A rehabilitation research group studies how early the knee can safely be moved after ligament and meniscus surgery. It needs an unpowered range-of-motion knee brace: the wearer's own leg moves it, and the brace guides the knee and ends its travel at angles that the therapist sets. Bending and straightening limits must be set separately, by hand, at the bedside. A limit must not let go while the leg pushes against it, and its setting must be readable from outside.

The brace is worn over bare skin or thin clothing, lying and walking, for hours at a time. Everything that touches the leg must come off for washing. The therapist also wants to see, without electronics, whether the thigh lies level. One size should serve most adults in a study.

The group builds the braces itself. It has a university workshop with lathes, milling machines, welding, sheet-metal tools, laser cutters, several kinds of 3D printer and a sewing room, and it can order castings, mouldings, springs, textiles and standard hardware.

| Item | Target or limit |
|---|---|
| Number built | 20 a year |
| Knee travel, limits wide open | -15° to 120° |
| Straightening ends at | 30°, 15°, 0° or -15° |
| Bending ends at | 0° to 120°, in 15° steps |
| Knee moment against a limit | 70 N m, both sides together, rare peak |
| Hand force to change a limit | 25 N at most |
| Mass | 900 g at most |
| Length; width over everything | 650 mm; 280 mm at most |
| Knee width | up to 130 mm |
| Thigh girth, upper; just above the knee | up to 500 mm; up to 440 mm |
| Shin girth near the ankle | from 280 mm |
| Parts and bought work | €180 a brace, no large tooling bill |
| Standard | ISO 22523; proof load before anyone wears it |

---

**1. What 70 N m does to a brace**

The worst case is a leg pushed hard against a limit. Two side frames share it, 35 N m each. A single frame would carry all 70 N m and double every bar stress below, from 20 to 39 MPa. I allow 35 MPa along the layers of a print, so there are two frames. In aluminium one could bear it, but alone it would twist round the leg.

Each bar needs two straps to turn the limb's push into a moment. Inside the 650 mm length I put them 109 and 204 mm above the knee, and 109 and 260 mm below it. The outer straps then pull with 35,000 / 95.2 = 368 N at the thigh and 35,000 / 151.2 = 232 N at the ankle, on each side.

**2. Frames joined by cloth, not by shells**

Rigid shells behind the leg would hold the frames square, but they fit one leg size. Four straps over four foam wraps fit many, so there is no rigid cross member. The price is that the frames can lean until the straps are tight.

The hinges stand 208 mm apart between fork centres. With fork, disc, hook patch and a cloth-faced 12 mm foam pad on each side, 148 mm remains between the pads for a 130 mm knee.

**3. Printed bars, chosen on cost but too weak**

A 36 x 3 mm aluminium bar would weigh about 0.29 g per mm, against 0.50 for solid PETG of 36 x 11 mm. But the ends need toothed cheeks, a fork and sockets, which means several milled pieces and set-ups. For moulding, even a €4,000 tool spread over 20 braces is €200 each, above the whole cost aim. Printed PETG forms cheek, spacer, bar and socket at once. It costs mass and too much strength, so section 10 calls for aluminium after all. With the whole moment on one side, a 36 x 3 mm bar of 6082-T6 would see 70,000 / 648 = 108 MPa, against a yield of about 250 MPa.

The thigh bar is 7 mm thick at the knee and 11 mm from the lower strap on. Its pocketed section at the lower strap is 36 x 11 mm less 24 x 9.2 mm, a section modulus of about 1,790 mm³: 35,000 / 1,790 = 20 MPa. Local peaks near the bush are estimated at 28 MPa and are still to be tested.

**4. Limits that index on teeth**

A loose pin through a ring of holes would be simple, but it gets lost on a ward. I use a captive block that bridges both cheeks of the hinge. It is pulled outward, swung and released.

- The pitch is 15°, as the limits require. The front row has six notches and gives four settings. The rear row has eleven and gives nine.
- At 33.5 mm from the axis, 35 N m is 1,045 N. One dog on each cheek would see 1,045 / (2 x 4.66 x 7) = 16 MPa mean shear. Three on each cheek bring it to about 5 MPa when they share.
- The front anvil overhangs by 15°, the same angle as the dogs' flanks. The outward push at the flanks and the inward push at the anvil cancel, so load does not lift the stop while the dogs share it. The rear anvil overhangs by 25°. In either row one outer dog's flank lies at 30° to the pull; if that dog takes most of the load, friction must hold the rest, which has to be worked out before release and then tested.
- The spring has a rate of 2.6 N/mm. Compressed by 3.4 mm it holds the stop with 9 N, and a 3.9 mm lift takes 19 N. The lift clears the 3 mm teeth by 0.9 mm in line with the pull, and by less at the outer dogs.
- On bare teeth a setting could only be counted. The outer cheek therefore has its degrees engraved at both rows, 3.6 mm high and upright when the leg lies, and a groove in each stop points to them. A cap of 30 mm radius would leave them 2 mm beside the front notches, so it has 22 mm.

The rear dogs stand one pitch toward the thigh. Without this, the wide-open setting would need a throat cut into the cheeks' tails, where the bending moment passes.

**5. A fork that closes round its contents**

The stops' stems have ears that run 1.6 mm deep in both cheeks, so they cannot enter a one-piece fork. The outer cheek is one piece with the calf bar. The inner cheek is separate, with a 28 x 14 mm key, two M4 screws and epoxy on the lap so that it carries its half of the moment.

The pivot is an 8 mm stainless post in an acetal bush, 6 mm long. At the limit it sees about 1,000 / (8 x 6) = 21 MPa. The bolt seats on the post's end, not on the cap, so tightening it cannot pinch the fork. The eyes of the laser-cut stop arms serve as thrust washers.

**6. Where the straps pull**

The calf bar already lies corner to corner on the printer bed, which leaves no room for another 68 mm of strap carrier. The ankle carriers therefore plug into sockets, and I use the same joint at the thigh: tongues 40 mm long at the ankle and 56 mm at the thigh. A barb holds each one until its M3 screw is in. On the thigh this screw also holds the inner carrier. A cutter cannot reach the bottom of such narrow sockets, so on aluminium bars the end carriers must be screwed on flat, like the inner ones.

A strap turns round the leg side of its rail and also pulls the rail outward. The inner and top carriers therefore thicken toward the leg at the ends of their slots. The ankle carriers take less and stay plain.

**7. Fitting and washing**

The straps are 50 mm loop-faced webbing, each passed through a bought loop and closed by a hook tab. The thigh straps hide a pleat under the wrap, about 130 mm of spare length at the top and 70 mm at the lower one. The ankle strap is not sewn at its loop. It folds onto a two-sided hook grip, so it can be opened and cut to 260 mm over the shin's girth: 540 mm for a 280 mm shin.

The wraps are 4 mm foam between two 0.5 mm cloths. They peel off hook patches for washing, as do the knee pads. A bubble vial sits in a plate that clips onto the closed lower thigh strap and needs no supply.

**8. Making it, 20 a year**

- Loaded prints: solid PETG, laid so that bars, teeth and tongues bend along their layers. Before release the bars, cheeks and stops become milled aluminium, with tapped holes in place of inserts; the carriers stay printed.
- Bores for the posts are drilled and the bush's seat is reamed, because printed holes are not round enough.
- Cap, disc and level plate: PETG with 25% infill.
- Degrees and pointers: sunk 0.4 mm into cheeks and stops, and filled with white paint to stand out from the black.
- Stop arms: 0.8 mm stainless, laser-cut with one bend. Springs: coiled stainless wire.
- Foam, cloth and hook tape: cut flat, then laminated, stuck, sewn or welded.
- Bought: posts, bolts, bushes, screws, inserts, loops, binding, webbing stock and vial.
- Level dot and cheek inlay: laser-cut acrylic, glued in.
- There are no cables or hoses.

**9. Putting it together and servicing it**

1. Melt in the inserts and press a bush into each thigh bar.
2. Fit spring and arm to each stop, and slide a front and a rear stop onto the thigh bar's head.
3. Spread epoxy on the calf bar's key and lap. Stack disc, inner cheek, thigh bar and calf bar on the post, then add cap and bolt.
4. Drive the M4 screws before the epoxy sets.
5. Fit and screw the carriers, then add patches and pads.
6. Lay in the wraps, thread and close the straps, and clip on the level.
7. Set both hinges alike and proof-load the brace both ways.

Wraps, pads, straps and carriers can be replaced. The glued hinge cannot be opened, so a broken spring costs at least the calf bar and its inner cheek.

**10. Check against the brief**

| Target | Verdict |
|---|---|
| 20 a year | No moulds to wait for, and 52 / 20 = 2.6 weeks for each brace; the hours of printing, milling and sewing are still to be worked out |
| Travel and settings | Met at the hinge: -15° to 120°, four and nine places; room for the wraps behind the fully bent knee, and setting both limits to one angle, to be tested |
| Settings readable outside | Met: all 13 places have their degrees on the outer cheek, clear of cap and stops, and each stop has a pointer |
| 70 N m; no release under load | Missed: with one side alone the peaks near the bush reach an estimated 56 MPa, against the 35 that I allow. To be tested after the strengthening below, with both sides sharing and with each side alone |
| Hand force | To be tested: the spring takes 19 N a stop, and friction comes on top |
| Mass, 900 g | Missed: 518 cm³ of solid prints x 1.27 = 658 g, and about 1.1 kg in all. At equal size aluminium weighs 2.7 / 1.27 = 2.1 times as much as PETG, so the pieces called for below must be thinner and the mass worked out again; would the group take what is still over 900 g? |
| Length, width | Met: about 574 mm of 650 mm, and 248 mm of 280 mm |
| Knee width | Met: 148 mm between pads |
| Girths | To be tested; estimated 560 and 490 mm at the thigh, and 250 mm at the shin with the strap cut |
| Washing | Met: wraps and pads peel off |
| Thigh level | Vial fitted; accuracy on a soft strap to be tested |
| €180 | Not costed; served by in-house printing, flat-cut parts and stock hardware, but the aluminium comes on top, and the whole must be added up before release |
| ISO 22523 | To be tested |
| Bare skin, lying and walking, for hours | Not shown: pressure, slipping down the leg, and how skin bears the foam and lining are to be tested; the rear stop's reach is open, as below |

Weak spots:

- The rear stop tilts under load, and one tooth on each cheek may take about 86% of that cheek's load.
- Those teeth and the carriers' posts have an estimated margin of only 1.1 to 1.4 to yield at their peaks, which may pass the 35 MPa that I allow. A failure would let the knee past its limit, so cheeks and stops must be aluminium and the posts deeper; their sizes have to be worked out.
- At the middle bending settings the rear stop reaches up to 49 mm behind the axis, 11 mm past the backs of the straps, and presses into the mattress. This stays open: the aluminium stop and its row of teeth must lie nearer the axis, or the wraps behind the leg must be thicker.
- 70 N m is a rare peak, not a fatigue or lasting load. The smaller loads that walking repeats on stops and carriers have yet to be worked out.
- Nothing forces the therapist to set both hinges alike. Set unalike, one side takes all 70 N m, and the peaks near its bush double to 56 MPa, so each side must hold that alone, from the bush to the carriers, straps, loops and tabs, which calls for aluminium bars too, at more machining.

Not yet in the model that follows:

- Aluminium bars, cheeks and stops, end carriers screwed on flat, deeper posts, straps and fittings fit for one side alone, and a rear stop nearer the axis or thicker wraps behind the leg. No one wears a brace before these are in and proof-loaded.
- The mass with these pieces, which must come within 900 g or be agreed by the group before release.

design.py (build123d, millimetres) builds the pieces and their assembly, and ends with product, the parts list, where each made piece names the folder of its shop programs. Its other words: bodies: what moves as one, the first standing still; joins: how the copies of a body hold; joints: a tree, each at 0 in the pose drawn; stops: copies that meet at the end of a range; springs: their two ends; order: each copy with the way it comes from, and how far; show: about six seconds of the product at work; yearly: how many are made in a year; spec: the ratings, loads, sizes and flows of such a product. Part 1 of 2:

FILE: design.py
"""Range-of-motion knee brace: two printed side frames with toothed hinges, four straps over four foam wraps."""
import math
from bisect import bisect
from collections import namedtuple

from build123d import *

# Frame pieces are drawn about the pivot of the right hinge: X toward the thigh, Y toward the kneecap, Z away from the leg.

# ---------------------------------------------------------------- layout
HINGE_X = 104  # middle of the leg to the middle of each fork
AXIS_Z = 38  # knee axis above the bench
EXTENSION, FLEXION = -15, 120  # travel with both stops wide open
FIT, PLAY, SLIDE = 0.2, 0.3, 0.5  # clearance: pushed together, moving, and sliding on a rough face
EDGE = 0.6  # chamfer on handled edges
CORNER = 1.2  # radius of corners that stand out
LEAD = 0.4  # lead-in of bores and pockets

# ---------------------------------------------------------------- bars
BAR_W = 36
THIGH_L, THIGH_T, THIGH_END_T = 170, 7, 11
THIGH_RAMP = (68, 74.5)  # the bar thickens toward the leg between these
NOSE, CREST, NECK_REAR = 41, (30, 45), 22.5  # height of the head at the front stop, the corner of its front edge, and the neck's rear edge
NECK_END = (64, 72.5)  # the neck's rear edge runs in to the bar between these, the front edge at the second
CREST_R, NECK_R, BLEND_R = 12, 16, 8
CALF_L, CALF_T = 226, 11
BED_ANGLE = 40  # the calf bars lie from corner to corner of the printer's bed
TOE_IN, TOE_FROM = 6, 40  # the calf bars run in toward the leg from here on
TOE_TO = 186  # from here they run straight again, so that the socket lies midway between their faces
CORE_W, CORE_FLOOR, CORE_WALL = 24, 1.8, 3  # pockets under the inner carriers and in the calf bars' outer faces

# ---------------------------------------------------------------- hinge
CHEEK_R, CHEEK_T, SLOT = 35, 7, 7.8
SLOT_END, SLOT_ROUND, CHEEK_END = 42, 1.5, 74.5  # below the pivot; the slot's end is hollowed so much further
TAIL_FRONT, TAIL_TO, TAIL_R = 21.5, 60, 3  # the cheeks' front edge leaves the last tooth at this height, with this radius, and falls to the bar's width there
PITCH, TOOTH_W, NOTCH_DEPTH = 15, 4.2, 3
NOTCH_R = 1.6  # root radius of the teeth
FRONT_NOTCHES = range(45, 136, PITCH)  # in degrees from the thigh bar
STRAIGHT_AT = 90  # the front stop ends the straightening at 0 degrees from here
FRONT_SETTINGS = (-2 * PITCH, PITCH)  # its swing: straightening ends at 30, 15, 0 or -15 degrees
LOCK_AT = -28  # the rear stop allows no bending from here, and 15 degrees more for each of its eight further teeth
HUB_R, HUB_BLEND = 16.5, 8
CHEEK_POCKET = (-12, 42, 28)  # from and to these angles and out to this radius, where no stop runs
KEY_AT, KEY_L, KEY_W, KEY_H, KEY_R = -57, 28, 14, 3.6, 3  # key that carries the inner cheek's half of the moment
CHEEK_SCREWS = (KEY_AT + 8, KEY_AT - 8)
SPACER_POCKET, SPACER_POCKET_AT = (26, 7), (-59, 12)  # on either side of the key
CAP_R, CAP_CROWN_R, CAP_H = 22, 14, 8  # it leaves the degrees in sight
DEGREES_AT, DIGIT_W, DIGIT_H, DIGIT_GAP = 27.5, 2, 3.6, 0.8  # engraved between the cap and the notches; radius of their middles, and their size
MARK_W, MARK_DEPTH = 0.5, 0.4
POINTER_AT, POINTER_L = 40.5, 4  # groove in each stop, on its own radius
STROKES = {"a": (0, 1), "g": (0, 0), "d": (0, -1), "f": (-1, 0.5), "b": (1, 0.5), "e": (-1, -0.5), "c": (1, -0.5)}  # their middles, in half widths and half heights of a digit
NUMERALS = {"-": "g", "0": "abcdef", "1": "bc", "2": "abged", "3": "abgcd", "4": "fgbc", "5": "afgcd", "6": "afgcde", "7": "abc", "9": "abcdfg"}
CAP_WALL, CAP_RIM, CAP_BOSS_R = 1.6, 2.6, 9
FLUTE_W, FLUTE_DEPTH, FLUTE_L = 1.8, 1.2, 7.5
INLAY_L, INLAY_W, INLAY_AT = 7, 4, -67
DISC_D, DISC_T = 52, 5
DISC_POCKET, DISC_WALL = (11, 22), 1.2  # radii of the pocket in its back, and the wall over it
PAD_D, PAD_T = 75, 12  # its foam
POST_D, POST_L, POST_HEAD_D, POST_HEAD_T, POST_THREAD_L = 8, 30, 17, 2, 27  # sleeve nut M6
BOLT_D, BOLT_L, BOLT_NECK_D, BOLT_NECK_L, BOLT_HEAD_D, BOLT_HEAD_T = 6, 20, 5.3, 2, 14.5, 2  # flat-headed bolt M6
HEX_KEY, POST_SOCKET, BOLT_SOCKET = 4, 3, 2.6
BUSH_BORE, BUSH_D, BUSH_L = 8.06, 10, 6  # plain bush 8 x 10 x 6

# ---------------------------------------------------------------- stop: X along its own radius, the thigh bar strikes it from -Y
# A row of teeth and its stop. rim: radius of the teeth; skew: lean of the notches; top, end: height and back of the block;
# foot: where the anvil's face begins; lean: its overhang, which matches the dogs' flanks, so that the load does not lift the stop.
Row = namedtuple("Row", "rim skew top end foot lean")
FRONT = Row(CHEEK_R, 0, 43.5, 11.4, (30, -6), PITCH)
REAR = Row(37, PITCH, 47, 5.5, (29.5, -12), 25)  # its dogs stand a pitch toward the thigh, so that wide open it needs no throat in the cheeks' tails
STOP_ROUND, LUG_TOP = 4, (38, 42)
LUG_GAP = 0.4  # between the thigh bar and each lug
DOGS, DOG_CLEAR, ROOF = 3, 0.15, 0.7  # dogs on each cheek, their clearance, and the room for their root radii over the teeth
LIFT = 3.9  # pull that frees the dogs
FOOT_R = 19
STEM_TIP, STEM_W, STEM_ROUND, BLOCK_FROM = (17.8, -2.7), 10, 6.5, 31
STEM_AT = 3  # stem, spring and arm lie so far aside from the thigh bar, which leaves its neck whole
EAR_TO, EAR_H = 22, 1.6  # ears of the stem, which guide it on the arm and run in the cheeks' tracks
SPRING_FROM, SPRING_L, SPRING_D, SPRING_WIRE, SPRING_COILS, SPRING_FREE = 19.6, 10.4, 6, 0.7, 5.5, 13.8  # 9 N seated, 19 N lifted
ARM_T, ARM_W, ARM_EYE_R, ARM_BEND_R = 0.8, 6, 8, 0.8
ARM_GAP = 0.1  # between the head, the arms' eyes, which are its thrust washers, and the cheeks
OVERSWING = 1  # degrees that a stop swings past its last tooth

# ---------------------------------------------------------------- strap carriers
INNER_STRAP_AT = 109  # either side of the pivot
CARRIER_L, CARRIER_T, CARRIER_ROUND, CREST_T = 68, 5, 6, 3
RAIL_W, RAIL_T, RAIL_BASE = 10, 7.5, 4  # a rail is this thick beside its slot, and tapers from there to its crest
STRAP_SLOT_L, STRAP_SLOT_W, STRAP_GAP = 52, 6, 3  # round-ended slot for 50 mm webbing, and the room between bar and rail
CARRIER_SCREWS, SCREW_SUNK = (-29, 29), 1  # in line with the posts and clear of the hook patch, their heads sunk
WING_IN = 5  # the rails of an end carrier stand this much nearer the leg than its web
WING_FOOT = 2  # they rise from a flat so wide, steeply enough to print without support
HAUNCH_FROM, HAUNCH_TO = 16, 25  # from the strap's middle: here an inner or a top carrier swells toward the leg, into the posts at its slots' ends
INNER_HAUNCH = ((22, 2), (17, 2), (11, 0))  # the posts' face toward the leg: distance from the bar's middle, and height over the hook patch's land
TOP_HAUNCH, TOP_FOOT = ((22, 6.4), (17.5, 5.5), (12, 2.7), (6, 0.9)), 4  # the same on a top carrier, and the wider flat of its rails
INNER_HOLLOW, TOP_HOLLOW = 0.6, 2  # between the haunches a rail falls away so far toward its slot, so that the strap pulls nearer the middle of the posts
INNER_POCKET_W = 28  # pocket in the back of an inner carrier
WEB_POCKET, WEB_POCKET_AT, LAND_T = (46, 22), 38, 1.5  # pocket in the back of the web; its floor is the land of the hook patch
# An end carrier's tongue; the wall between the bar's end and its catch window, on which the tongue bears; and the swell at the back of the socket, with its start and its full length.
Plug = namedtuple("Plug", "length window swell run_in full")
TOP_PLUG, ANKLE_PLUG = Plug(56, 12.5, 9, 27, 14), Plug(40, 7.5, 6, 27, 10)  # for 370 N and 235 N
TONGUE_T, TONGUE_EDGE, SOCKET_R = 5, 0.5, 0.8
TONGUE_R, MOUTH_CHAMFER = 2.5, 1.6  # root radius of the tongue, and its room in the socket
SOCKET_WALL, REAR_WALL = 6, 4  # before and behind the tongue
WINDOW_L, SHOULDER_GAP = 11, 0.2
PRONG_T, PRONG_GAP, PRONG_L, PRONG_BACK = 1.5, 1.3, 21.5, 0.4  # the prong holds the carrier until its screw is in, and stands back from the socket's wall
CATCH, BARB_FLAT, BARB_L = 1, 3, 9

# ---------------------------------------------------------------- soft goods
STRAP_W, STRAP_T = 50, 1
HOOK_T = 1.5  # hook tape
TAB_L, TAB_ROUND, SEAM_L = 82, 22, 11
RIBS, RIB_PITCH, RIB_L, RIB_W, RIB_DEPTH = 24, 2, 9, 0.6, 0.3
LOOP_BAR, LOOP_SPAN = 6, 13  # heavy strap loop for 50 mm webbing: its section, and bar to bar
WRAP_T, WRAP_ROUND, WRAP_TURN = 5, 24, 72  # thickness; radius and angle of the corners
FACING_T = 0.5  # the cloth that is laminated to the knee pads, and to both sides of the wraps within their thickness
BINDING_W, BINDING_T, BINDING_NOSE = 7, 0.6, 1.4
STITCH_AT, STITCH_W, STITCH_DEPTH = 5.5, 1, 0.3  # the furrow of the binding's seam, from the wrap's edge
PATCH_L, PATCH_W, PATCH_ROUND = 48, 20, 3
DISC_PATCH_D = 46
CLOSER_L, CLOSER_W, CLOSER_AT = 26, 36, 25  # closing tab, and its middle from the wrap's end
GRIP_L = 32  # two-sided hook tape in the fold at the ankle strap's loop: it opens, and the strap is cut to 260 over the shin's girth

# ---------------------------------------------------------------- level
PLATE_ARC, PLATE_W, PLATE_T, PLATE_TILT = 60, 52, 5, 15
PLATE_R, PLATE_LIFT = 93, 1.5  # hollow of the plate's face, and the height of its back over the strap
LEVEL_AT = (7, 64)  # x and z of the strap under the plate's middle
SADDLE_R, SADDLE_ARC, SADDLE_W = 85, 36, 42  # the seat on its back fits the cuff on a thigh of 450 girth
CLIP_ARC, CLIP_T, CLIP_ROOM = 24, 2.4, 3.5  # a sprung tongue that slides down behind the closed strap, with room for strap, tail and tab
CLIP_JAW, CLIP_LEAD = 0.7, 8  # its gap where it grips, and its flare from there to its tip
VIAL_W, VIAL_L, VIAL_H, VIAL_SUNK, VIAL_AT = 10, 13, 5, 3.6, -7
SPIRIT_D, SPIRIT_L, BUBBLE_D = 4, 12, 2.6
DOT_D, DOT_AT, MARKER_T = 5, 14, 1.5

# ---------------------------------------------------------------- standard fasteners: clearance hole, countersink, insert
Fastener = namedtuple("Fastener", "d length head socket hole insert_d insert_l")
# A heat-set insert is drawn as melted in, at the size of its hole; its knurl is about 0.5 larger.
M3 = Fastener(3, 8, 6.72, 2, 3.4, 4, 5)  # ISO 10642, A2, with a nylon locking patch, in a heat-set insert
M3_LONG = M3._replace(length=12)
M4 = Fastener(4, 10, 8.96, 2.5, 4.5, 5, 8)  # ISO 10642, A2, with a nylon locking patch, in a heat-set insert

# ---------------------------------------------------------------- sizes that follow
UP, DOWN = (Align.CENTER, Align.CENTER, Align.MIN), (Align.CENTER, Align.CENTER, Align.MAX)
FORK = SLOT / 2 + CHEEK_T  # outer faces of the cheeks
TOE = math.tan(math.radians(TOE_IN))
OPEN_AT = LOCK_AT - FLEXION  # the rear stop in its last place
REAR_NOTCHES = range(OPEN_AT, LOCK_AT + 2 * PITCH + 1, PITCH)
FRONT_SWING = (FRONT_SETTINGS[0] - OVERSWING, FRONT_SETTINGS[1] + OVERSWING)
REAR_SWING = (-OVERSWING, FLEXION + OVERSWING)
ANVIL_T = SLOT - 2 * PLAY
SEAT_AT = SPRING_FROM + SPRING_L  # the tab of an arm
POCKET_END, POCKET_W = SEAT_AT + ARM_T + FIT, ARM_W + 2 * FIT
ARM_Z = THIGH_T / 2 + ARM_GAP  # an arm's inner face; the two arms of a hinge lie on either side of the head
SPRING_Z = ARM_Z - ARM_BEND_R - SPRING_D / 2  # the spring stands on the flat of the arm's tab
ARM_TAB = ARM_BEND_R + SPRING_D + FIT  # from the arm's inner face
STEM_FAR = STEM_AT + STEM_W / 2
BED_DEPTH = ARM_Z + ARM_T + ARM_GAP - SLOT / 2
POST_Z = -FORK - DISC_T + POST_HEAD_T  # under the post's head
POST_HOLE, EYE_HOLE = POST_D + FIT, POST_D + 2 * FIT  # drilled, and laser-cut
KEY_Z = -SLOT / 2 - KEY_H  # the inner cheek is clamped onto this face of the key
LIP = BAR_W / 2 + FIT
STRAP_AT, RAIL = LIP + STRAP_GAP / 2, LIP + STRAP_GAP  # where a strap passes the bar, and where its rail begins
CARRIER_W = 2 * (RAIL + RAIL_W)
WEB_EDGE = RAIL - STRAP_SLOT_W
TONGUE_SCREW_AT = THIGH_L - INNER_STRAP_AT - CARRIER_SCREWS[1]  # on the thigh, one screw holds both carriers
CARRIER_GRIP = CARRIER_T - SCREW_SUNK
END_STRAP_AT = SHOULDER_GAP + CARRIER_L / 2  # beyond the end of each bar
INLAY_PLANE = Plane((INLAY_AT, BAR_W / 2 - MARKER_T, CHEEK_T / 2 - FORK), (1, 0, 0), (0, 1, 0))
CALF_END = FORK - (TOE_TO - TOE_FROM) * TOE  # outer face of the calf bar's end
THIGH_SEAT = THIGH_T / 2 - THIGH_END_T
CALF_SEAT = -8.5
THIGH_SKIN, CALF_SKIN = ((thick - TONGUE_T - SLIDE) / 2 for thick in (THIGH_END_T, CALF_T))  # on each side of a socket
THIGH_SOCKET, CALF_SOCKET = THIGH_SEAT + THIGH_SKIN + TONGUE_T / 2, CALF_END - CALF_T + CALF_SKIN + TONGUE_T / 2  # middle of the tongues


def polar(radius, degrees):
    return radius * math.cos(math.radians(degrees)), radius * math.sin(math.radians(degrees))


def turned(point, degrees, side=1):
    """A point turned about the pivot; with side -1 it is first mirrored in X."""
    (x, y), (cos, sin) = point, polar(1, degrees)
    return x * cos - side * y * sin, x * sin + side * y * cos


def reach_to(point, degrees, y):
    """Where a line from the point in this direction comes to y."""
    return point[0] + (y - point[1]) / math.tan(math.radians(degrees)), y


# ================================================================ the lie of straps and wraps
# A band runs like a belt round stations (x, z, radius): a positive radius turns it to the left, seen from the foot.
Stretch = namedtuple("Stretch", "x z heading length radius")  # radius 0: straight


def lay(stations):
    """The straights and arcs of a band, from its first station to its last."""
    run = []
    for (x0, z0, r0), (x1, z1, r1) in zip(stations, stations[1:]):
        apart = math.hypot(x1 - x0, z1 - z0)
        heading = math.atan2(z1 - z0, x1 - x0) - math.asin((r1 - r0) / apart)
        if run:
            before = run[-1].heading
            turn = math.copysign((heading - before) * math.copysign(1, r0) % math.tau, r0)
            run.append(Stretch(x0 + r0 * math.sin(before), z0 - r0 * math.cos(before), before, turn * r0, r0))
        run.append(Stretch(x0 + r0 * math.sin(heading), z0 - r0 * math.cos(heading), heading, math.sqrt(apart**2 - (r1 - r0) ** 2), 0))
    return run


def length(run):
    return sum(part.length for part in run)


def along(part, s, lift=0):
    """x, z and heading at s along one stretch, and lift to its left."""
    turn = s / part.radius if part.radius else 0
    chord = 2 * part.radius * math.sin(turn / 2) if part.radius else s
    heading, middle = part.heading + turn, part.heading + turn / 2
    return part.x + chord * math.cos(middle) - lift * math.sin(heading), part.z + chord * math.sin(middle) + lift * math.cos(heading), heading


def place_at(run, s, lift=0):
    """The same along a whole run."""
    for part in run:
        if s <= part.length or part is run[-1]:
            return along(part, s, lift)
        s -= part.length


def point_at(run, s, y, lift):
    x, z, _ = place_at(run, s, lift)
    return x, y, z


def plane_at(run, s, lift=0):
    """The band's own plane at s: X along it, Y across it, Z to its left."""
    x, z, heading = place_at(run, s, lift)
    return Plane((x, 0, z), (math.cos(heading), 0, math.sin(heading)), (-math.sin(heading), 0, math.cos(heading)))


def trimmed(run, start, size):
    """So much of a run, from start on."""
    kept = []
    for part in run:
        a, b = max(start, 0), min(start + size, part.length)
        if b - a > 1e-6:
            kept.append(Stretch(*along(part, a), b - a, part.radius))
        start -= part.length
    return kept


def beside(run, lift):
    """The run of a layer that lies to the left of this one."""
    return [Stretch(*along(p, 0, lift), p.length * (1 - lift / p.radius if p.radius else 1), p.radius and p.radius - lift) for p in run]


def over(station, lift):
    """The station of a layer that lies to the left of this one."""
    x, z, radius = station
    return x, z, radius - lift


def back_over(station, lift):
    """The same for a layer that runs the other way."""
    x, z, radius = over(station, lift)
    return x, z, -radius


def left_of(station):
    x, z, radius = station
    return -x, z, radius


LAP = WRAP_T + HOOK_T  # from one layer of a wrap to the next
ON_WRAP = (WRAP_T + HOOK_T + STRAP_T) / 2  # from a wrap to its strap, clear of the binding
ON_STRAP = (STRAP_T + HOOK_T) / 2  # from a strap to its hook tab
FOAM_LAYER = (FACING_T - WRAP_T / 2, WRAP_T / 2 - FACING_T)
LINING_LAYER, FACING_LAYER = (-WRAP_T / 2, FOAM_LAYER[0]), (FOAM_LAYER[1], WRAP_T / 2)
ROUND_BAR = (LOOP_BAR + STRAP_T) / 2
RAIL_R, SIDE_R = 2.5, 5  # a strap bends so round rail and bar
SEWN_END_Z, SEWN_NECK, SEWN_GAP = 31, 10, 0.1  # the end that is bar-tacked three times round the loop
PLEAT_R, RAMP_R = 1.5, 60  # the thigh straps' spare length lies folded under their wraps
UPPER_PLEAT, LOWER_PLEAT = (-54, 12), (-54, -18)  # x of the folds: the cuffs close on girths up to 560 and 490
FLANK_Z = (35, 41.5)  # a wrap lies flat on its hook patches between these
SHOULDER_R, HIP_R, BACK_R = 12, 20, 38  # a wrap's curves above and below its flanks
CROWN_Z = 66  # both calf wraps arch so high over the shin
CALF_CROWN = (-12, CROWN_Z - 150, -150)
UPPER_CREST, UPPER_FOLD = (-43, FLANK_Z[1] + SHOULDER_R - 60, -60), (42, 38, 14)
LOWER_CREST, LOWER_FOLD = (-43, 31, -40), (46, 39, 10)
HUMP = (*(a - b for a, b in zip(LEVEL_AT, polar(SADDLE_R, 90 - PLATE_TILT))), STRAP_T / 2 - SADDLE_R)  # the level's clip holds its strap in the saddle
SAG_R = 12  # the strap sags so on either side of it
FOLD_R, FOLD_LAP = 3, STRAP_T + HOOK_T  # the ankle strap's bend round its carrier, and from there to its folded end
CURL = (-74, 36, -10)
EYE_Z = CROWN_Z + ON_WRAP + STRAP_T + SEWN_GAP - ROUND_BAR  # the calf straps fold back level with the crown
OVER_RAIL = (91, 51, 20)  # the thigh straps come back over the right front rail

Cuff = namedtuple("Cuff", "y patch loop strap tab grip wrap edges")


def carrier_faces(seat=None, socket=None):
    """x of a strap's bend round the rails' inner corner, of the hook face, and of the bend round the outer corner, for an inner carrier on its seat or an end carrier in its socket."""
    if socket is None:
        inner = HINGE_X + seat - CARRIER_T
        return inner + 1, inner - HOOK_T, inner + RAIL_T - 1
    web = HINGE_X + socket - TONGUE_T / 2
    return web - WING_IN + 1, web - HOOK_T, web + TONGUE_T - 1


def shoulder(faces):
    return faces[1] - WRAP_T / 2 - SHOULDER_R, FLANK_Z[1], -SHOULDER_R


def front_rail(x):
    """The station of a strap under a front rail's corner."""
    return x, AXIS_Z + STRAP_AT + RAIL_R, RAIL_R


def cuff(y, faces, inner, flap, edges, bulge, front, eye, lean, tail, seam, pleat=None, trim=False):
    """One wrap with its strap. inner, flap: stations of the wrap's two ends; edges: its pattern, as (s, lower y, upper y).
    bulge: x and radius of the strap outside the left bar; front: its stations from rail to rail; eye, lean: the loop's upper bar
    and the way to its lower one; tail: the stations of the strap folded back, on which the hook tab rides; seam: how far from the loop the tab starts;
    trim: the end at the loop is not sewn but folded outward, pile to pile, on a grip of hook tape."""
    side = faces[1] - WRAP_T / 2
    hip, back = (side - HIP_R, FLANK_Z[0], -HIP_R), (side - BACK_R, STRAP_T / 2 + ON_WRAP + BACK_R, -BACK_R)
    far_back, far_hip, ramp, folds = left_of(back), left_of(hip), [], []
    if pleat:
        far_back, far_hip = (-back[0], back[1] + 4 * PLEAT_R, -BACK_R), (SHOULDER_R - side, FLANK_Z[0], -SHOULDER_R)
        ramp = [(pleat[1], far_back[1] - BACK_R - RAMP_R, RAMP_R)]
        folds = [(pleat[0], STRAP_T / 2 + PLEAT_R, -PLEAT_R), (pleat[1], STRAP_T / 2 + 3 * PLEAT_R, PLEAT_R)]
    wrap = lay([*inner, shoulder(faces), hip, back, *ramp, far_back, far_hip, left_of(shoulder(faces)), *flap])

    x, z = (a + b for a, b in zip(eye, polar(LOOP_SPAN, lean)))
    doubled = x - ROUND_BAR + STRAP_T + SEWN_GAP
    low, high = AXIS_Z - STRAP_AT, AXIS_Z + STRAP_AT
    rear_rail, bench = (faces[0], low - RAIL_R, RAIL_R), over(back, ON_WRAP)
    out, bend = bulge
    end = [(x - ROUND_BAR, SEWN_END_Z, 0), (x, z, -ROUND_BAR), (doubled + SIDE_R, z - SEWN_NECK, SIDE_R), (doubled - SIDE_R, low + SIDE_R, -SIDE_R), rear_rail]
    grip = None
    if trim:
        inside, level = x - ROUND_BAR, low + FOLD_LAP
        corner = (inside - FOLD_R, level + FOLD_R, -FOLD_R)
        fold = lay([(inside, z - SEWN_NECK, 0), corner, (faces[0], level, 0)])
        end = [(faces[0], low, 0), back_over(corner, FOLD_LAP), (inside + FOLD_LAP + SIDE_R, z - SEWN_NECK, -SIDE_R), (x, z, ROUND_BAR), corner, (faces[0], level - RAIL_R, RAIL_R)]
        grip = trimmed(beside(fold, ON_STRAP), 0, GRIP_L)
    to_loop = [*end, bench, *folds, over(far_back, ON_WRAP), left_of(rear_rail), (bend - out, low + bend, -bend), (bend - out, high - bend, -bend),
               *front, front_rail(faces[2]), (*eye, ROUND_BAR)]
    whole = lay(to_loop + tail)
    tab_from = length(whole[:2 * len(to_loop) - 2]) + seam
    tab = trimmed(beside(trimmed(whole, tab_from, 2 * TAB_L), -ON_STRAP), 0, TAB_L)
    loop = Plane((eye[0], y, eye[1]), (x - eye[0], 0, z - eye[1]), (eye[1] - z, 0, x - eye[0]))
    return Cuff(y, faces[1], loop, trimmed(whole, 0, tab_from + SEAM_L), tab, grip, wrap, edges)


def upper_thigh():
    faces = carrier_faces(socket=THIGH_SOCKET)
    folded = AXIS_Z + STRAP_AT
    return cuff(THIGH_L + END_STRAP_AT, faces,
                inner=[(-46, CURL[1] + CURL[2], 0), CURL, over(UPPER_CREST, -LAP), over(UPPER_FOLD, -LAP)], flap=[UPPER_CREST, UPPER_FOLD],
                edges=[(0, -22, 30), (50, -22, 32), (110, -26, 38), (170, -39, 44), (204, -32, 60), (235, -25, 54), (264, -25, 38), (308, -36, 38), (378, -34, 38),
                       (445, -22, 34), (490, -22, 30), (519, -27, 40), (549, -30, 47), (588, -37, 45), (633, -46, 36)],
                bulge=(112, 10), front=[], eye=(108, EYE_Z), lean=-56,
                tail=[OVER_RAIL, (43, folded + 60, -60), (0, folded, 0)], seam=2, pleat=UPPER_PLEAT)


def lower_thigh():
    faces = carrier_faces(seat=THIGH_SEAT)
    half = math.degrees(SADDLE_ARC / 2 / SADDLE_R)
    before, after = ((*(a + b for a, b in zip(HUMP, polar(SADDLE_R + SAG_R, 90 - PLATE_TILT + turn))), SAG_R) for turn in (half + 1, -half - 3))
    return cuff(INNER_STRAP_AT, faces,
                inner=[(-70, 52, 0), over(LOWER_CREST, -LAP), over(LOWER_FOLD, -LAP)], flap=[LOWER_CREST, LOWER_FOLD],
                edges=[(0, -44, 27), (47, -52, 28), (117, -56, 28), (174, -43, 33), (202, -43, 33), (240, -55, 30), (302, -55, 28), (368, -57, 28),
                       (414, -43, 34), (440, -46, 37), (481, -55, 28), (521, -65, 23), (565, -69, 22)],
                bulge=(115, 11), front=[front_rail(-faces[0]), over(LOWER_CREST, ON_WRAP), before, HUMP, after, over(shoulder(faces), ON_WRAP)], eye=(121, EYE_Z), lean=-110,
                tail=[OVER_RAIL, (40, 116.5, -60), (0, 55, 0)], seam=6, pleat=LOWER_PLEAT)


def calf_cuff(y, faces, overlap, tail, **rest):
    """The flap lies level on the inner end; overlap: x of the inner end and of the flap's end."""
    crown, drop = over(CALF_CROWN, ON_WRAP), (overlap[1], CROWN_Z + ON_WRAP - HIP_R, -HIP_R)
    return cuff(y, faces, inner=[(overlap[0], CROWN_Z - LAP, 0), (overlap[1], CROWN_Z - LAP - BACK_R, -BACK_R)], flap=[CALF_CROWN, (overlap[1], CROWN_Z, 0)],
                front=[front_rail(-faces[0]), crown, drop, front_rail(faces[0])], tail=[back_over(crown, STRAP_T + SEWN_GAP), *tail], **rest)


ANKLE_BULGE, ANKLE_R = 100, 8
CUFFS = {
    "Upper thigh": upper_thigh(),
    "Lower thigh": lower_thigh(),
    "Upper calf": calf_cuff(-INNER_STRAP_AT, carrier_faces(seat=CALF_SEAT), overlap=(-8, 51),
                            edges=[(0, -28, 48), (55, -35, 42), (100, -45, 31), (150, -47, 31), (215, -40, 38), (275, -34, 41),
                                   (322, -30, 49), (355, -31, 56), (400, -31, 56), (435, -33, 51), (470, -38, 43)],
                            bulge=(114, SIDE_R), eye=(106, EYE_Z), lean=-42, tail=[(-130, 70, 0)], seam=142),
    "Lower calf": calf_cuff(-CALF_L - END_STRAP_AT, carrier_faces(socket=CALF_SOCKET), overlap=(-18, 36),
                            edges=[(0, -47, 36), (45, -47, 39), (80, -44, 39), (114, -36, 28), (160, -38, 34), (225, -40, 34),
                                   (290, -38, 31), (335, -37, 28), (370, -45, 35), (420, -43, 38), (460, -37, 38)],
                            bulge=(ANKLE_BULGE, SIDE_R), eye=(101.5, EYE_Z), lean=-92,
                            tail=[(ANKLE_R - ANKLE_BULGE, 62.5, ANKLE_R), (-ANKLE_BULGE, 0, 0)], seam=177, trim=True),
}
LEVEL_CUFF = CUFFS["Lower thigh"]


def band_section(run, thickness):
    """The edge-on outline of a band, in the XZ plane."""
    with BuildSketch(Plane.XZ) as section:
        with BuildLine():
            for lift in (thickness / 2, -thickness / 2):
                for part in run:
                    start, middle, end = (along(part, f * part.length, lift)[:2] for f in (0, 0.5, 1))
                    ThreePointArc(start, middle, end) if part.radius else Line(start, end)
            for part, s in ((run[0], 0), (run[-1], run[-1].length)):
                Line(along(part, s, thickness / 2)[:2], along(part, s, -thickness / 2)[:2])
        make_face()
    return section.sketch


def wrap_edges(cuff, s):
    """Lower and upper edge of a wrap's flat pattern at s: fair curves through its rows, and round corners."""
    rows = cuff.edges
    k = min(max(bisect([row[0] for row in rows], s) - 1, 0), len(rows) - 2)
    before, a, b, after = rows[max(k - 1, 0)], rows[k], rows[k + 1], rows[min(k + 2, len(rows) - 1)]
    step = b[0] - a[0]
    t = (s - a[0]) / step
    lower, upper = ((1 + 2 * t) * (1 - t) ** 2 * a[i] + t * t * (3 - 2 * t) * b[i]
                    + step * t * (1 - t) * ((1 - t) * (b[i] - before[i]) / (b[0] - before[0]) - t * (after[i] - a[i]) / (after[0] - a[0])) for i in (1, 2))
    short = max(polar(WRAP_ROUND, WRAP_TURN)[1] - max(min(s, length(cuff.wrap) - s), 0), 0)
    corner = WRAP_ROUND - math.sqrt(WRAP_ROUND**2 - short**2)
    return lower + corner, upper - corner


def wrap_rows(cuff):
    """Rows (s, lower y, upper y) of the flat pattern, at even steps along its edges."""
    whole, count, reach = length(cuff.wrap), 6, polar(WRAP_ROUND, WRAP_TURN)[1]
    corner = [reach - polar(WRAP_ROUND, WRAP_TURN * (count - k) / count)[1] for k in range(count)]
    steps = round((whole - 2 * reach) / (math.radians(WRAP_TURN) * WRAP_ROUND / count))
    middle = [reach + (whole - 2 * reach) * k / steps for k in range(steps + 1)]
    return [(s, *wrap_edges(cuff, s)) for s in corner + middle + [whole - s for s in corner[::-1]]]


# ================================================================ features that several pieces share
def bore(diameter, top, bottom, at=(0, 0)):
    """The room of a through hole along Z with a lead-in at each end."""
    r = diameter / 2
    with BuildPart() as room:
        with BuildSketch(Plane.XZ):
            Polygon((0, bottom), (r + LEAD, bottom), (r, bottom + LEAD), (r, top - LEAD), (r + LEAD, top), (0, top), align=None)
        revolve(axis=Axis.Z)
    return Pos(at) * room.part


def insert_hole(screw, x, face):
    """The room of a heat-set insert and of its screw's tip, in a face that looks toward the leg."""
    return Pos(x, 0, face) * Solid.make_cylinder(screw.insert_d / 2, screw.insert_l + 1)


def countersunk(screw, x, face, depth):
    """The room of a countersunk screw that comes from the leg's side."""
    head, hole = screw.head / 2, screw.hole / 2
    return Pos(x, 0, face) * (Solid.make_cone(head, hole, head - hole) + Solid.make_cylinder(hole, depth))


def round_off(sketch, radius, *corners):
    """Fillets the vertices of the sketch under way that lie nearest to these points."""
    fillet([min(sketch.vertices(), key=lambda v: math.dist((v.X, v.Y), corner)) for corner in corners], radius)


def flank(row, u, clear=0, side=1):
    """The point of a notch's flank, u from the pivot: side 1 takes the stop's load, and -1 lies opposite."""
    return u, side * (row.rim * math.radians(PITCH / 2) - TOOTH_W / 2 - (row.rim - u) * math.tan(math.radians(PITCH + side * row.skew)) - clear)


def anvil(row, u, clear=0):
    """The point of a stop's anvil face, u from the pivot."""
    return u, row.foot[1] + (u - row.foot[0]) * math.tan(math.radians(row.lean)) - clear


def notch(row, clear=0):
    """A notch on the X axis, between two teeth that widen to their roots; with clearance, the dog that fills it."""
    root, mouth = row.rim - NOTCH_DEPTH, row.rim + 1
    with BuildSketch() as gap:
        Polygon(*[flank(row, u, clear, side) for u, side in ((root, -1), (mouth, -1), (mouth, 1), (root, 1))], align=None)
        fillet(gap.vertices().group_by(Axis.X)[0], NOTCH_R)
    return gap.sketch


def sector(start, end, reach):
    with BuildSketch() as wedge:
        with BuildLine():
            rim = CenterArc((0, 0), reach, start, end - start)
            Polyline(rim @ 0, (0, 0), rim @ 1)
        make_face()
    return wedge.sketch


def fan(start, end, reach, width, aside):
    """What a bar of this width sweeps between two angles; it lies so far aside from its radius."""
    with BuildSketch() as swept:
        add(sector(start, end, reach))
        with Locations(Rot(0, 0, start) * Pos(0, aside), Rot(0, 0, end) * Pos(0, aside)):
            Rectangle(reach, width, align=(Align.MIN, Align.CENTER))
        Circle(reach, mode=Mode.INTERSECT)
    return swept.sketch


def bar_end(plug, mouth):
    """The corners of a bar's outline round its socket, from the rear edge to the front one; mouth: its X."""
    run_in, full = (mouth - math.copysign(size, mouth) for size in (plug.run_in, plug.full))
    return [(run_in, -BAR_W / 2), (full, -BAR_W / 2 - plug.swell), (mouth, -BAR_W / 2 - plug.swell), (mouth, BAR_W / 2)]


def cheek_outline(end):
    """A round cheek with its two rows of notches, and a tail to these corners. The tail's edges run on from the last notch of each row."""
    first, last = FRONT_NOTCHES[-1], REAR_NOTCHES[0]
    tooth, root = turned(flank(FRONT, CHEEK_R + 1), first, -1), turned(flank(REAR, REAR.rim - NOTCH_DEPTH), last, -1)
    shoulder, flare = reach_to(tooth, first - PITCH, TAIL_FRONT), reach_to(root, last - PITCH - REAR.skew, -BAR_W / 2)
    with BuildSketch() as cheek:
        Circle(CHEEK_R)
        add(sector(last, REAR_NOTCHES[-1], REAR.rim))
        Polygon(shoulder, tooth, (-CHEEK_R, CHEEK_R), (-CHEEK_R, TAIL_FRONT), align=None, mode=Mode.SUBTRACT)
        Polygon(shoulder, (-CHEEK_R, TAIL_FRONT), (-TAIL_TO, BAR_W / 2), *end[::-1], flare, root, align=None)
        round_off(cheek, TAIL_R, shoulder)
        round_off(cheek, CORNER, *end[-2:])
        with Locations(*[Rot(0, 0, angle) for angle in FRONT_NOTCHES[:-1]]):
            add(notch(FRONT), mode=Mode.SUBTRACT)
        with Locations(*[Rot(0, 0, angle) for angle in REAR_NOTCHES]):
            add(notch(REAR).mirror(Plane.XZ), mode=Mode.SUBTRACT)
    return cheek.sketch


def stop_beds(face):
    """The room in a cheek's inner face: a shallow bed for each arm, a track for each stem's ears, whose walls end its lift and its swing, and a pocket between them."""
    swings = [(middle + swing[0], middle + swing[1], aside) for middle, swing, aside in ((STRAIGHT_AT, FRONT_SWING, STEM_AT), (OPEN_AT, REAR_SWING, -STEM_AT))]
    with BuildPart() as room:
        with BuildSketch(face):
            add([fan(start, end, math.hypot(POCKET_END, STEM_AT + ARM_W / 2), ARM_W + 2 * PLAY, aside) for start, end, aside in swings])
            Circle(ARM_EYE_R + 2 * FIT)
        extrude(amount=BED_DEPTH, dir=face.origin.normalized())
        with BuildSketch(face):
            add([fan(start, end, math.hypot(EAR_TO + LIFT, STEM_FAR), STEM_W, aside) for start, end, aside in swings])
            Circle(HUB_R, mode=Mode.SUBTRACT)
        extrude(amount=EAR_H + PLAY, dir=face.origin.normalized())
        with BuildSketch(face) as pocket:
            add(sector(*CHEEK_POCKET))
            Circle(ARM_EYE_R + CORE_WALL + 1, mode=Mode.SUBTRACT)
            fillet(pocket.vertices(), 2 * CORNER)
        extrude(amount=CHEEK_T - CORE_FLOOR, dir=face.origin.normalized())
    return room.part


def tongue_outline(plug, clear):
    """The tongue of an end carrier, wide at its root; with clearance, its socket."""
    front, rear, tip = BAR_W / 2 - SOCKET_WALL - FIT + clear, REAR_WALL + FIT - clear - BAR_W / 2, -plug.length - 2 * clear
    with BuildSketch() as tongue:
        knees = [(-plug.run_in, rear), (-plug.full, -front - plug.swell)]
        Polygon((SHOULDER_GAP, front), (tip, front), (tip, rear), *knees, (SHOULDER_GAP, -front - plug.swell), align=None)
        round_off(tongue, BLEND_R, *knees)
    return tongue.sketch


def socket(plug, mouth, middle, screw, grip):
    """The room of an end carrier's tongue, of its catch window and of its screw; mouth: X of the bar's end; middle: Z of the tongue, which lies on the inner skin; grip: from there to the screw's head."""
    high, inner = TONGUE_T + SLIDE, -TONGUE_T / 2
    with BuildPart() as room:
        with BuildSketch(Plane.XY.offset(inner)):
            add(tongue_outline(plug, FIT))
        extrude(amount=high)
        fillet([edge for face in room.faces().filter_by(Axis.Z) for edge in face.edges() if edge.bounding_box().size.X > FIT], SOCKET_R)
        with BuildSketch(Plane.XZ):
            with Locations((-plug.window, inner)):
                RectangleRounded(WINDOW_L, high, CORNER, align=(Align.MAX, Align.MIN))
        extrude(amount=-BAR_W)
        wide = BAR_W + plug.swell - 2 * SOCKET_WALL + 2 * MOUTH_CHAMFER
        with BuildSketch(Plane.XY.offset(inner)):
            with Locations((0, -plug.swell / 2)):
                Trapezoid(wide, MOUTH_CHAMFER + SOCKET_R, 45, rotation=90, align=(Align.CENTER, Align.MIN))
        extrude(amount=high)
        with BuildSketch(Plane.YZ):
            with Locations((-plug.swell / 2, SLIDE / 2)):
                Rectangle(wide, high + 2 * LEAD)
        extrude(amount=-LEAD, taper=45)
        add(countersunk(screw, -TONGUE_SCREW_AT, inner - grip, screw.length + 1))
        if mouth < 0:
            mirror(about=Plane.YZ, mode=Mode.REPLACE)
    return Pos(mouth, 0, middle) * room.part


def core(start, end, mouth, back):
    """The room of a pocket in a bar, between two X; mouth: Z where it opens; back: the plane of the face behind it, looking out."""
    with BuildPart() as room:
        with BuildSketch(Plane.XY.offset(mouth)):
            with Locations(((start + end) / 2, 0)):
                RectangleRounded(end - start - 2 * CORE_WALL, CORE_W, CARRIER_ROUND)
        extrude(amount=math.copysign(2 * FORK, back.z_dir.Z))
        split(bisect_by=back.offset(-CORE_FLOOR), keep=Keep.BOTTOM)
    return room.part


def key_outline(clear):
    with BuildSketch() as key:
        with Locations((KEY_AT, 0)):
            RectangleRounded(KEY_L + 2 * clear, KEY_W + 2 * clear, KEY_R + clear)
    return key.sketch


def rail_crest(inner):
    """The corners of a rail's crest, in the section across the carrier; inner: Z of its face toward the leg."""
    return [(CARRIER_W / 2, inner + CREST_T), (CARRIER_W / 2, inner)]


def rail_hollow(face):
    """The corners of a hollowed rail's broken edge, round which the strap turns into its slot; face: Z of the rail there."""
    return [(RAIL + EDGE, face), (RAIL - EDGE, face + 2 * EDGE)]


def carrier_section(side):
    with BuildSketch() as section:
        Polygon(*side[::-1], *[(-y, z) for y, z in side], align=None)
        chamfer([v for v in section.vertices() if abs(v.X) > RAIL + RAIL_BASE + 1], EDGE)
    return section.sketch


def carrier_blank(side, middle, posts=None):
    """A carrier's section, drawn out along the bar, with round corners and its two strap slots, whose rims are chamfered for the strap; posts: the deeper section of its two ends."""
    slots, heights = [(middle, way * (RAIL - STRAP_SLOT_W / 2)) for way in (1, -1)], [z for _, z in side]
    rims = [(max(heights), -EDGE)] if posts else [(min(heights), EDGE), (max(heights), -EDGE)]
    with BuildPart() as blank:
        if posts:
            half = [(HAUNCH_FROM, side), (HAUNCH_TO, posts), (CARRIER_L / 2, posts)]
            for x, corners in [(-x, corners) for x, corners in half[::-1]] + half:
                with BuildSketch(Plane.YZ.offset(middle + x)):
                    add(carrier_section(corners))
            loft(ruled=True)
        else:
            with BuildSketch(Plane.YZ.offset(middle)):
                add(carrier_section(side))
            extrude(amount=CARRIER_L / 2, both=True)
        with BuildSketch():
            with Locations((middle, 0)):
                RectangleRounded(CARRIER_L, CARRIER_W, CARRIER_ROUND)
            with Locations(*slots):
                SlotOverall(STRAP_SLOT_L, STRAP_SLOT_W, mode=Mode.SUBTRACT)
        extrude(amount=CARRIER_W, both=True, mode=Mode.INTERSECT)
        for face, inward in rims:
            with BuildSketch(Plane.XY.offset(face)):
                with Locations(*slots):
                    SlotOverall(STRAP_SLOT_L + 2 * EDGE, STRAP_SLOT_W + 2 * EDGE)
            extrude(amount=inward, taper=45, mode=Mode.SUBTRACT)
    return blank.part


def long_edges(part, at_least):
    """The straight edges that run along the front and the back of a bar."""
    return [e for e in part.edges().filter_by(GeomType.LINE) if abs(abs(e.center().Y) - BAR_W / 2) < 0.01 and abs((e @ 1 - e @ 0).X) > at_least]


# ================================================================ side frames
def thigh_outline():
    """The thigh bar from the side. Its head has a flank for each stop, and a hub that both stems pass."""
    tip = (HUB_R - 1, STEM_TIP[1] + PLAY)
    front = [turned(point, STRAIGHT_AT) for point in (tip, anvil(FRONT, FRONT.foot[0], PLAY))]
    rear = [turned(point, LOCK_AT, -1) for point in (tip, anvil(REAR, REAR.foot[0], PLAY))]
    nose, heel = turned(anvil(FRONT, NOSE, PLAY), STRAIGHT_AT), reach_to(rear[-1], LOCK_AT - REAR.lean, -NECK_REAR)
    neck, ends = (NECK_END[0], -NECK_REAR), [(NECK_END[1], way * BAR_W / 2) for way in (-1, 1)]
    with BuildSketch() as outline:
        Polygon(*rear, heel, neck, ends[0], *bar_end(TOP_PLUG, THIGH_L), ends[1], CREST, nose, *front[::-1], align=None)
        Circle(HUB_R)
        round_off(outline, HUB_BLEND, front[0], rear[0])
        round_off(outline, FOOT_R, front[-1], rear[-1])
        round_off(outline, BLEND_R, heel, neck)
        round_off(outline, NECK_R, *ends)
        round_off(outline, CREST_R, CREST)
        round_off(outline, CORNER, nose, *bar_end(TOP_PLUG, THIGH_L)[-2:])
    return outline.sketch


def thigh_bar(left):
    top = THIGH_T / 2
    with BuildPart() as bar:
        with BuildSketch(Plane.XZ):  # thin at the knee, thick under the straps
            Polygon((-CHEEK_R, top), (-CHEEK_R, -top), (THIGH_RAMP[0], -top), (THIGH_RAMP[1], THIGH_SEAT), (THIGH_L + 1, THIGH_SEAT), (THIGH_L + 1, top), align=None)
        extrude(amount=2 * CHEEK_R, both=True)
        extrude(thigh_outline(), BAR_W, both=True, mode=Mode.INTERSECT)
        chamfer(long_edges(bar.part, CARRIER_L / 2), EDGE)
        screw = INNER_STRAP_AT + CARRIER_SCREWS[0]
        add([bore(BUSH_D, top, -top), insert_hole(M3, screw, THIGH_SEAT), socket(TOP_PLUG, THIGH_L, THIGH_SOCKET, M3_LONG, THIGH_SKIN + CARRIER_GRIP),
             core(screw + M3.insert_d / 2, THIGH_L - TOP_PLUG.length, THIGH_SEAT, Plane.XY.offset(top))], mode=Mode.SUBTRACT)
        if left:
            mirror(about=Plane.XY, mode=Mode.REPLACE)
    return bar.part

def degree_marks(hand):
    """The degrees of every setting, upright with the kneecap up, each where its stop's pointer then stands; hand: -1 for the bar that is mirrored afterwards."""
    settings = [(STRAIGHT_AT - limit, limit) for limit in range(EXTENSION, -FRONT_SETTINGS[0] + 1, PITCH)]
    settings += [(LOCK_AT - limit, limit) for limit in range(0, FLEXION + 1, PITCH)]
    half_w, half_h, level, upright = (DIGIT_W - MARK_W) / 2, (DIGIT_H - MARK_W) / 2, [], []
    for angle, limit in settings:
        (x, y), digits = polar(DEGREES_AT, angle), str(limit)
        for k, digit in enumerate(digits):
            middle = (k - (len(digits) - 1) / 2) * (DIGIT_W + DIGIT_GAP)
            for stroke in NUMERALS[digit]:
                u, v = STROKES[stroke]
                (upright if u else level).append((x + hand * (middle + u * half_w), y + v * half_h))
    with BuildSketch() as marks:
        with Locations(*level):
            Rectangle(DIGIT_W, MARK_W)
        with Locations(*upright):
            Rectangle(MARK_W, half_h + MARK_W)
    return marks.sketch


def calf_bar(left):
    seat_from, seat_to = INNER_STRAP_AT - CARRIER_L / 2, INNER_STRAP_AT + CARRIER_L / 2 + FIT
    spacer, step_to = -SLOT / 2, seat_to + BLEND_R
    with BuildPart() as bar:
        with BuildSketch(Plane.XZ):  # cheek, bar toed in, seat of the carrier, and spacer of the fork
            Polygon((CHEEK_R + 1, FORK), (-TOE_FROM, FORK), (-TOE_TO, CALF_END), (-CALF_L - 1, CALF_END), (-CALF_L - 1, CALF_END - CALF_T), (-TOE_TO, CALF_END - CALF_T),
                    (-step_to, FORK - (step_to - TOE_FROM) * TOE - CALF_T), (-seat_to, CALF_SEAT), (-seat_from, CALF_SEAT), (-seat_from, spacer),
                    (-SLOT_END, spacer), (-SLOT_END, -spacer), (CHEEK_R + 1, -spacer), align=None)
            with Locations((-SLOT_END, 0)):
                Ellipse(SLOT_ROUND, SLOT / 2 - LEAD, mode=Mode.SUBTRACT)
        extrude(amount=2 * CHEEK_R, both=True)
        extrude(cheek_outline(bar_end(ANKLE_PLUG, -CALF_L)), BAR_W, both=True, mode=Mode.INTERSECT)
        chamfer(long_edges(bar.part, CARRIER_L / 2), EDGE)
        with BuildSketch(Plane.XY.offset(spacer)):
            add(key_outline(0))
        key = extrude(amount=-KEY_H)
        chamfer([edge for edge in bar.edges() if abs(edge.center().Z - KEY_Z) < 0.01 and key.is_inside(edge.center())], LEAD)
        with BuildSketch(Plane.XY.offset(spacer)):
            with Locations(*[(SPACER_POCKET_AT[0], way * SPACER_POCKET_AT[1]) for way in (1, -1)]):
                SlotOverall(*SPACER_POCKET)
        extrude(amount=SLOT, mode=Mode.SUBTRACT)
        add([stop_beds(Plane.XY.offset(SLOT / 2)), bore(POST_HOLE, FORK, SLOT / 2 + BED_DEPTH)], mode=Mode.SUBTRACT)
        low, high = (x - INNER_STRAP_AT for x in CARRIER_SCREWS)
        outer, inner = Plane((-TOE_FROM, 0, FORK), z_dir=(-TOE, 0, 1)), Plane((-TOE_FROM, 0, FORK - CALF_T), z_dir=(TOE, 0, -1))
        add([socket(ANKLE_PLUG, -CALF_L, CALF_SOCKET, M3, CALF_SKIN), insert_hole(M3, low, CALF_SEAT), insert_hole(M3, high, CALF_SEAT),
             core(low + M3.insert_d / 2, high - M3.insert_d / 2, CALF_SEAT, outer), core(-TOE_TO, CORE_WALL - step_to, FORK, inner)], mode=Mode.SUBTRACT)
        add([insert_hole(M4, x, KEY_Z) for x in CHEEK_SCREWS], mode=Mode.SUBTRACT)
        with BuildSketch(Plane.XY.offset(FORK)):
            add(degree_marks(-1 if left else 1))
        extrude(amount=-MARK_DEPTH, mode=Mode.SUBTRACT)
        add(bar.part, rotation=(0, 0, BED_ANGLE), mode=Mode.REPLACE)
        if left:
            mirror(about=Plane.XY, mode=Mode.REPLACE)
    return bar.part


def inner_cheek(left):
    with BuildPart() as cheek:
        with BuildSketch(Plane.XY.offset(-FORK)):
            add(cheek_outline([(-CHEEK_END, -BAR_W / 2), (-CHEEK_END, BAR_W / 2)]))
        extrude(amount=CHEEK_T)
        add(stop_beds(Plane.XY.offset(-SLOT / 2)), mode=Mode.SUBTRACT)
        with BuildSketch(Plane.XY.offset(-SLOT / 2)):
            add(key_outline(FIT))
        extrude(amount=-KEY_H, mode=Mode.SUBTRACT)
        add([bore(POST_HOLE, -SLOT / 2 - BED_DEPTH, -FORK), *(countersunk(M4, x, -FORK, CHEEK_T) for x in CHEEK_SCREWS)], mode=Mode.SUBTRACT)
        if left:
            mirror(about=Plane.XY, mode=Mode.REPLACE)
        else:
            with BuildSketch(INLAY_PLANE):
                Rectangle(INLAY_L + 2 * FIT, INLAY_W + 2 * FIT)
            extrude(amount=MARKER_T, mode=Mode.SUBTRACT)
    return cheek.part


def make_left_thigh_bar():
    return thigh_bar(left=True)


def make_right_thigh_bar():
    return thigh_bar(left=False)


def make_left_calf_bar():
    return calf_bar(left=True)


def make_right_calf_bar():
    return calf_bar(left=False)


def make_left_inner_cheek():
    return inner_cheek(left=True)


def make_right_inner_cheek():
    return inner_cheek(left=False)


def make_hinge_cap():
    floor = POST_Z + POST_L - FORK  # level with the post's end, so that the bolt seats on the post and does not pinch the fork
    slope = math.degrees(math.atan2(CAP_H - 1, CAP_R - CAP_CROWN_R))
    with BuildPart() as cap:
        with BuildSketch(Plane.XZ) as section:
            Polygon((0, 0), (CAP_R, 0), (CAP_R, 1), (CAP_CROWN_R, CAP_H), (0, CAP_H), align=None)
            fillet(section.vertices().group_by(Axis.Y)[-1].sort_by(Axis.X)[-1], 2 * EDGE)
            Polygon((CAP_BOSS_R, 0), (CAP_R - CAP_RIM, 0), (CAP_CROWN_R - CAP_WALL, CAP_H - CAP_WALL), (CAP_BOSS_R, CAP_H - CAP_WALL), align=None, mode=Mode.SUBTRACT)  # hollow
        revolve(axis=Axis.Z)
        with BuildSketch(Plane.XY.offset(floor)):  # the bolt's head lies sunk
            Circle(BOLT_HEAD_D / 2 + 2 * FIT)
        extrude(amount=CAP_H, mode=Mode.SUBTRACT)
        add(bore(POST_HOLE, floor, 0), mode=Mode.SUBTRACT)
        with PolarLocations(CAP_R, round(360 / PITCH)):  # flutes, one to each notch
            with Locations(Pos(0, 0, 1) * Rot(0, slope, 0) * Pos(-1, 0, 0)):
                Box(FLUTE_L, FLUTE_W, 2 * FLUTE_DEPTH, align=(Align.MAX, Align.CENTER, Align.CENTER), mode=Mode.SUBTRACT)
    return cap.part


def make_pad_disc():
    with BuildPart() as disc:
        Cylinder(DISC_D / 2, DISC_T, align=UP)
        chamfer(disc.edges().sort_by(Axis.Z)[0], EDGE)
        chamfer(disc.edges().sort_by(Axis.Z)[-1], (DISC_D - DISC_PATCH_D) / 2)  # no edge presses through the pad
        with Locations((0, 0, DISC_T - POST_HEAD_T)):  # the post's head lies flush
            Cylinder(POST_HEAD_D / 2 + FIT, POST_HEAD_T, align=UP, mode=Mode.SUBTRACT)
        add(bore(POST_HOLE, DISC_T - POST_HEAD_T, 0), mode=Mode.SUBTRACT)
        with BuildSketch():
            Circle(DISC_POCKET[1])
            Circle(DISC_POCKET[0], mode=Mode.SUBTRACT)
        extrude(amount=DISC_T - DISC_WALL, mode=Mode.SUBTRACT)
    return disc.part


def stop_block(row):
    """The outline of a stop between the cheeks: the block with its anvil, and the stem."""
    shoulder, back = anvil(row, row.top), (row.top, row.end)
    with BuildSketch() as block:
        Polygon(STEM_TIP, row.foot, shoulder, back, (BLOCK_FROM, max(row.end, STEM_FAR)), (EAR_TO, STEM_FAR), (STEM_TIP[0], STEM_FAR), align=None)
        round_off(block, STOP_ROUND, shoulder, back)
        round_off(block, FOOT_R - PLAY, row.foot)
        round_off(block, STEM_ROUND, STEM_TIP)
    return block.sketch


def stop_dogs(row, plate, end):
    """A stop over one cheek: what stands of this plate outside the rim, and three dogs; they reach so far to either side."""
    roof = row.rim + ROOF
    with BuildSketch() as grip:
        add(plate)
        Circle(roof, mode=Mode.SUBTRACT)
        with PolarLocations(0, DOGS, -PITCH - row.skew, DOGS * PITCH):
            add(notch(row, DOG_CLEAR))
        Rectangle(4 * row.rim, 2 * end, mode=Mode.INTERSECT)
        rim = [v for v in grip.vertices() if abs(math.hypot(v.X, v.Y) - roof) < 0.01]
        fillet([v for v in rim if abs(math.degrees(math.atan2(v.Y, v.X)) + row.skew) < PITCH], ROOF)
    return grip.sketch


def stop(block, grip):
    gap, lug = THIGH_T / 2 + LUG_GAP, grip.bounding_box().min.Y
    with BuildPart() as between_lugs:  # the thigh bar is led in here, and strikes the anvil
        with BuildSketch(Plane.YZ):
            Polygon((lug, -gap - EDGE), (lug + 2 * EDGE, -gap), (0, -gap), (0, gap), (lug + 2 * EDGE, gap), (lug, gap + EDGE), align=None)
        extrude(amount=2 * CHEEK_R)
        extrude(block, FORK, both=True, mode=Mode.SUBTRACT)
    with BuildPart() as part:
        extrude(grip, FORK, both=True)  # it bridges both cheeks
        add(between_lugs.part, mode=Mode.SUBTRACT)
        extrude(block, ANVIL_T / 2, both=True)
        with BuildSketch():  # the stem's ears
            add(block)
            with Locations((0, STEM_AT)):
                Rectangle(2 * EAR_TO, STEM_W, mode=Mode.INTERSECT)
        extrude(amount=SLOT / 2 + EAR_H, both=True)
        with Locations((SPRING_FROM, STEM_AT, 0)):  # a window for the spring and the arm's tab; its inner end is the spring's seat
            Box(POCKET_END - SPRING_FROM, POCKET_W, ANVIL_T, align=(Align.MIN, Align.CENTER, Align.CENTER), mode=Mode.SUBTRACT)
        with Locations((0, STEM_AT, ARM_Z - FIT)):  # the arm's way between the ears
            Box(POCKET_END, POCKET_W, CHEEK_T, align=(Align.MIN, Align.CENTER, Align.MIN), mode=Mode.SUBTRACT)
        with Locations((POINTER_AT, 0, FORK), (POINTER_AT, 0, -FORK)):  # the pointer, on both faces, so that the stop fits either hinge
            Box(POINTER_L, 2 * MARK_W, 2 * MARK_DEPTH, mode=Mode.SUBTRACT)
    return part.part


def make_stop():
    block, (u, v) = stop_block(FRONT), FRONT.foot
    with BuildSketch() as plate:  # over each cheek, a lug toward the thigh
        add(block)
        Polygon((u, -FRONT.end), (LUG_TOP[0], -FRONT.end), (LUG_TOP[1], v), (LUG_TOP[1], 0), (u, 0), align=None)
        round_off(plate, CORNER, (LUG_TOP[0], -FRONT.end), (LUG_TOP[1], v))
    return stop(block, stop_dogs(FRONT, plate.sketch, FRONT.end))


def make_rear_stop():
    block = stop_block(REAR)
    heel = turned(flank(REAR, REAR.foot[0], DOG_CLEAR, -1), -PITCH - REAR.skew)
    back = [flank(REAR, u, DOG_CLEAR) for u in (REAR.foot[0], REAR.top)]
    with BuildSketch() as plate:  # wide open, its back lies on the cheek's tail and its sole is level with the backs of the straps
        Polygon(heel, turned(flank(REAR, 2 * REAR.top, DOG_CLEAR, -1), -PITCH - REAR.skew), (2 * REAR.top, 0), *back[::-1], align=None)
        with Locations(Pos(REAR.top, 0), Rot(0, 0, OPEN_AT + 90) * Pos(AXIS_Z, 0)):
            Rectangle(4 * REAR.top, 4 * REAR.top, align=(Align.MIN, Align.CENTER), mode=Mode.SUBTRACT)
        fillet([v for v in plate.vertices() if math.hypot(v.X, v.Y) > REAR.rim], 2 * CORNER)
    return stop(block, stop_dogs(REAR, plate.sketch, REAR.rim))


def arm_outline(reach):
    """The eye of a stop arm, and its strip."""
    with BuildSketch() as arm:
        Circle(ARM_EYE_R)
        with Locations((0, STEM_AT)):
            Rectangle(reach, ARM_W, align=(Align.MIN, Align.CENTER))
        Circle(EYE_HOLE / 2, mode=Mode.SUBTRACT)
    return arm.sketch


def make_stop_arm():  # it lies beside the head of the thigh bar; its tab is the spring's outer seat
    low, high, end = ARM_Z - ARM_TAB, ARM_Z + ARM_T, SEAT_AT + ARM_T
    with BuildPart() as arm:
        with BuildSketch(Plane.XZ) as side:
            Polygon((-ARM_EYE_R, ARM_Z), (SEAT_AT, ARM_Z), (SEAT_AT, low), (end, low), (end, high), (-ARM_EYE_R, high), align=None)
            round_off(side, ARM_BEND_R, (SEAT_AT, ARM_Z))
            round_off(side, ARM_BEND_R + ARM_T, (end, high))
        extrude(amount=2 * ARM_EYE_R, both=True)
        extrude(arm_outline(2 * SEAT_AT), FORK, both=True, mode=Mode.INTERSECT)
    return arm.part


def ring(outside, inside, height):
    with BuildPart() as tube:
        Cylinder(outside / 2, height, align=UP)
        Hole(inside / 2)
    return tube.part


def make_stop_spring():
    return ring(SPRING_D, SPRING_D - 2 * SPRING_WIRE, SPRING_L)


def make_inner_carrier():
    back = [(LIP - EDGE, CARRIER_T), (LIP, CARRIER_T + EDGE), (LIP, RAIL_T), (RAIL + RAIL_BASE, RAIL_T), *rail_crest(0)]
    with BuildPart() as carrier:  # a channel for the bar between two rails; the posts at the slots' ends hug the bar
        add(carrier_blank([*back, *rail_hollow(INNER_HOLLOW), (WEB_EDGE - EDGE, 0)], 0, [*back, *[(y, -rise) for y, rise in INNER_HAUNCH]]))
        with BuildSketch(Plane.XY.offset(LAND_T)):
            RectangleRounded(WEB_POCKET[0], INNER_POCKET_W, CARRIER_ROUND)
        extrude(amount=CARRIER_T, mode=Mode.SUBTRACT)
        with Locations(*[(x, 0) for x in CARRIER_SCREWS]):
            Cylinder(M3.head / 2, SCREW_SUNK, align=UP, mode=Mode.SUBTRACT)
        add([countersunk(M3, x, SCREW_SUNK, CARRIER_T) for x in CARRIER_SCREWS], mode=Mode.SUBTRACT)
    return carrier.part
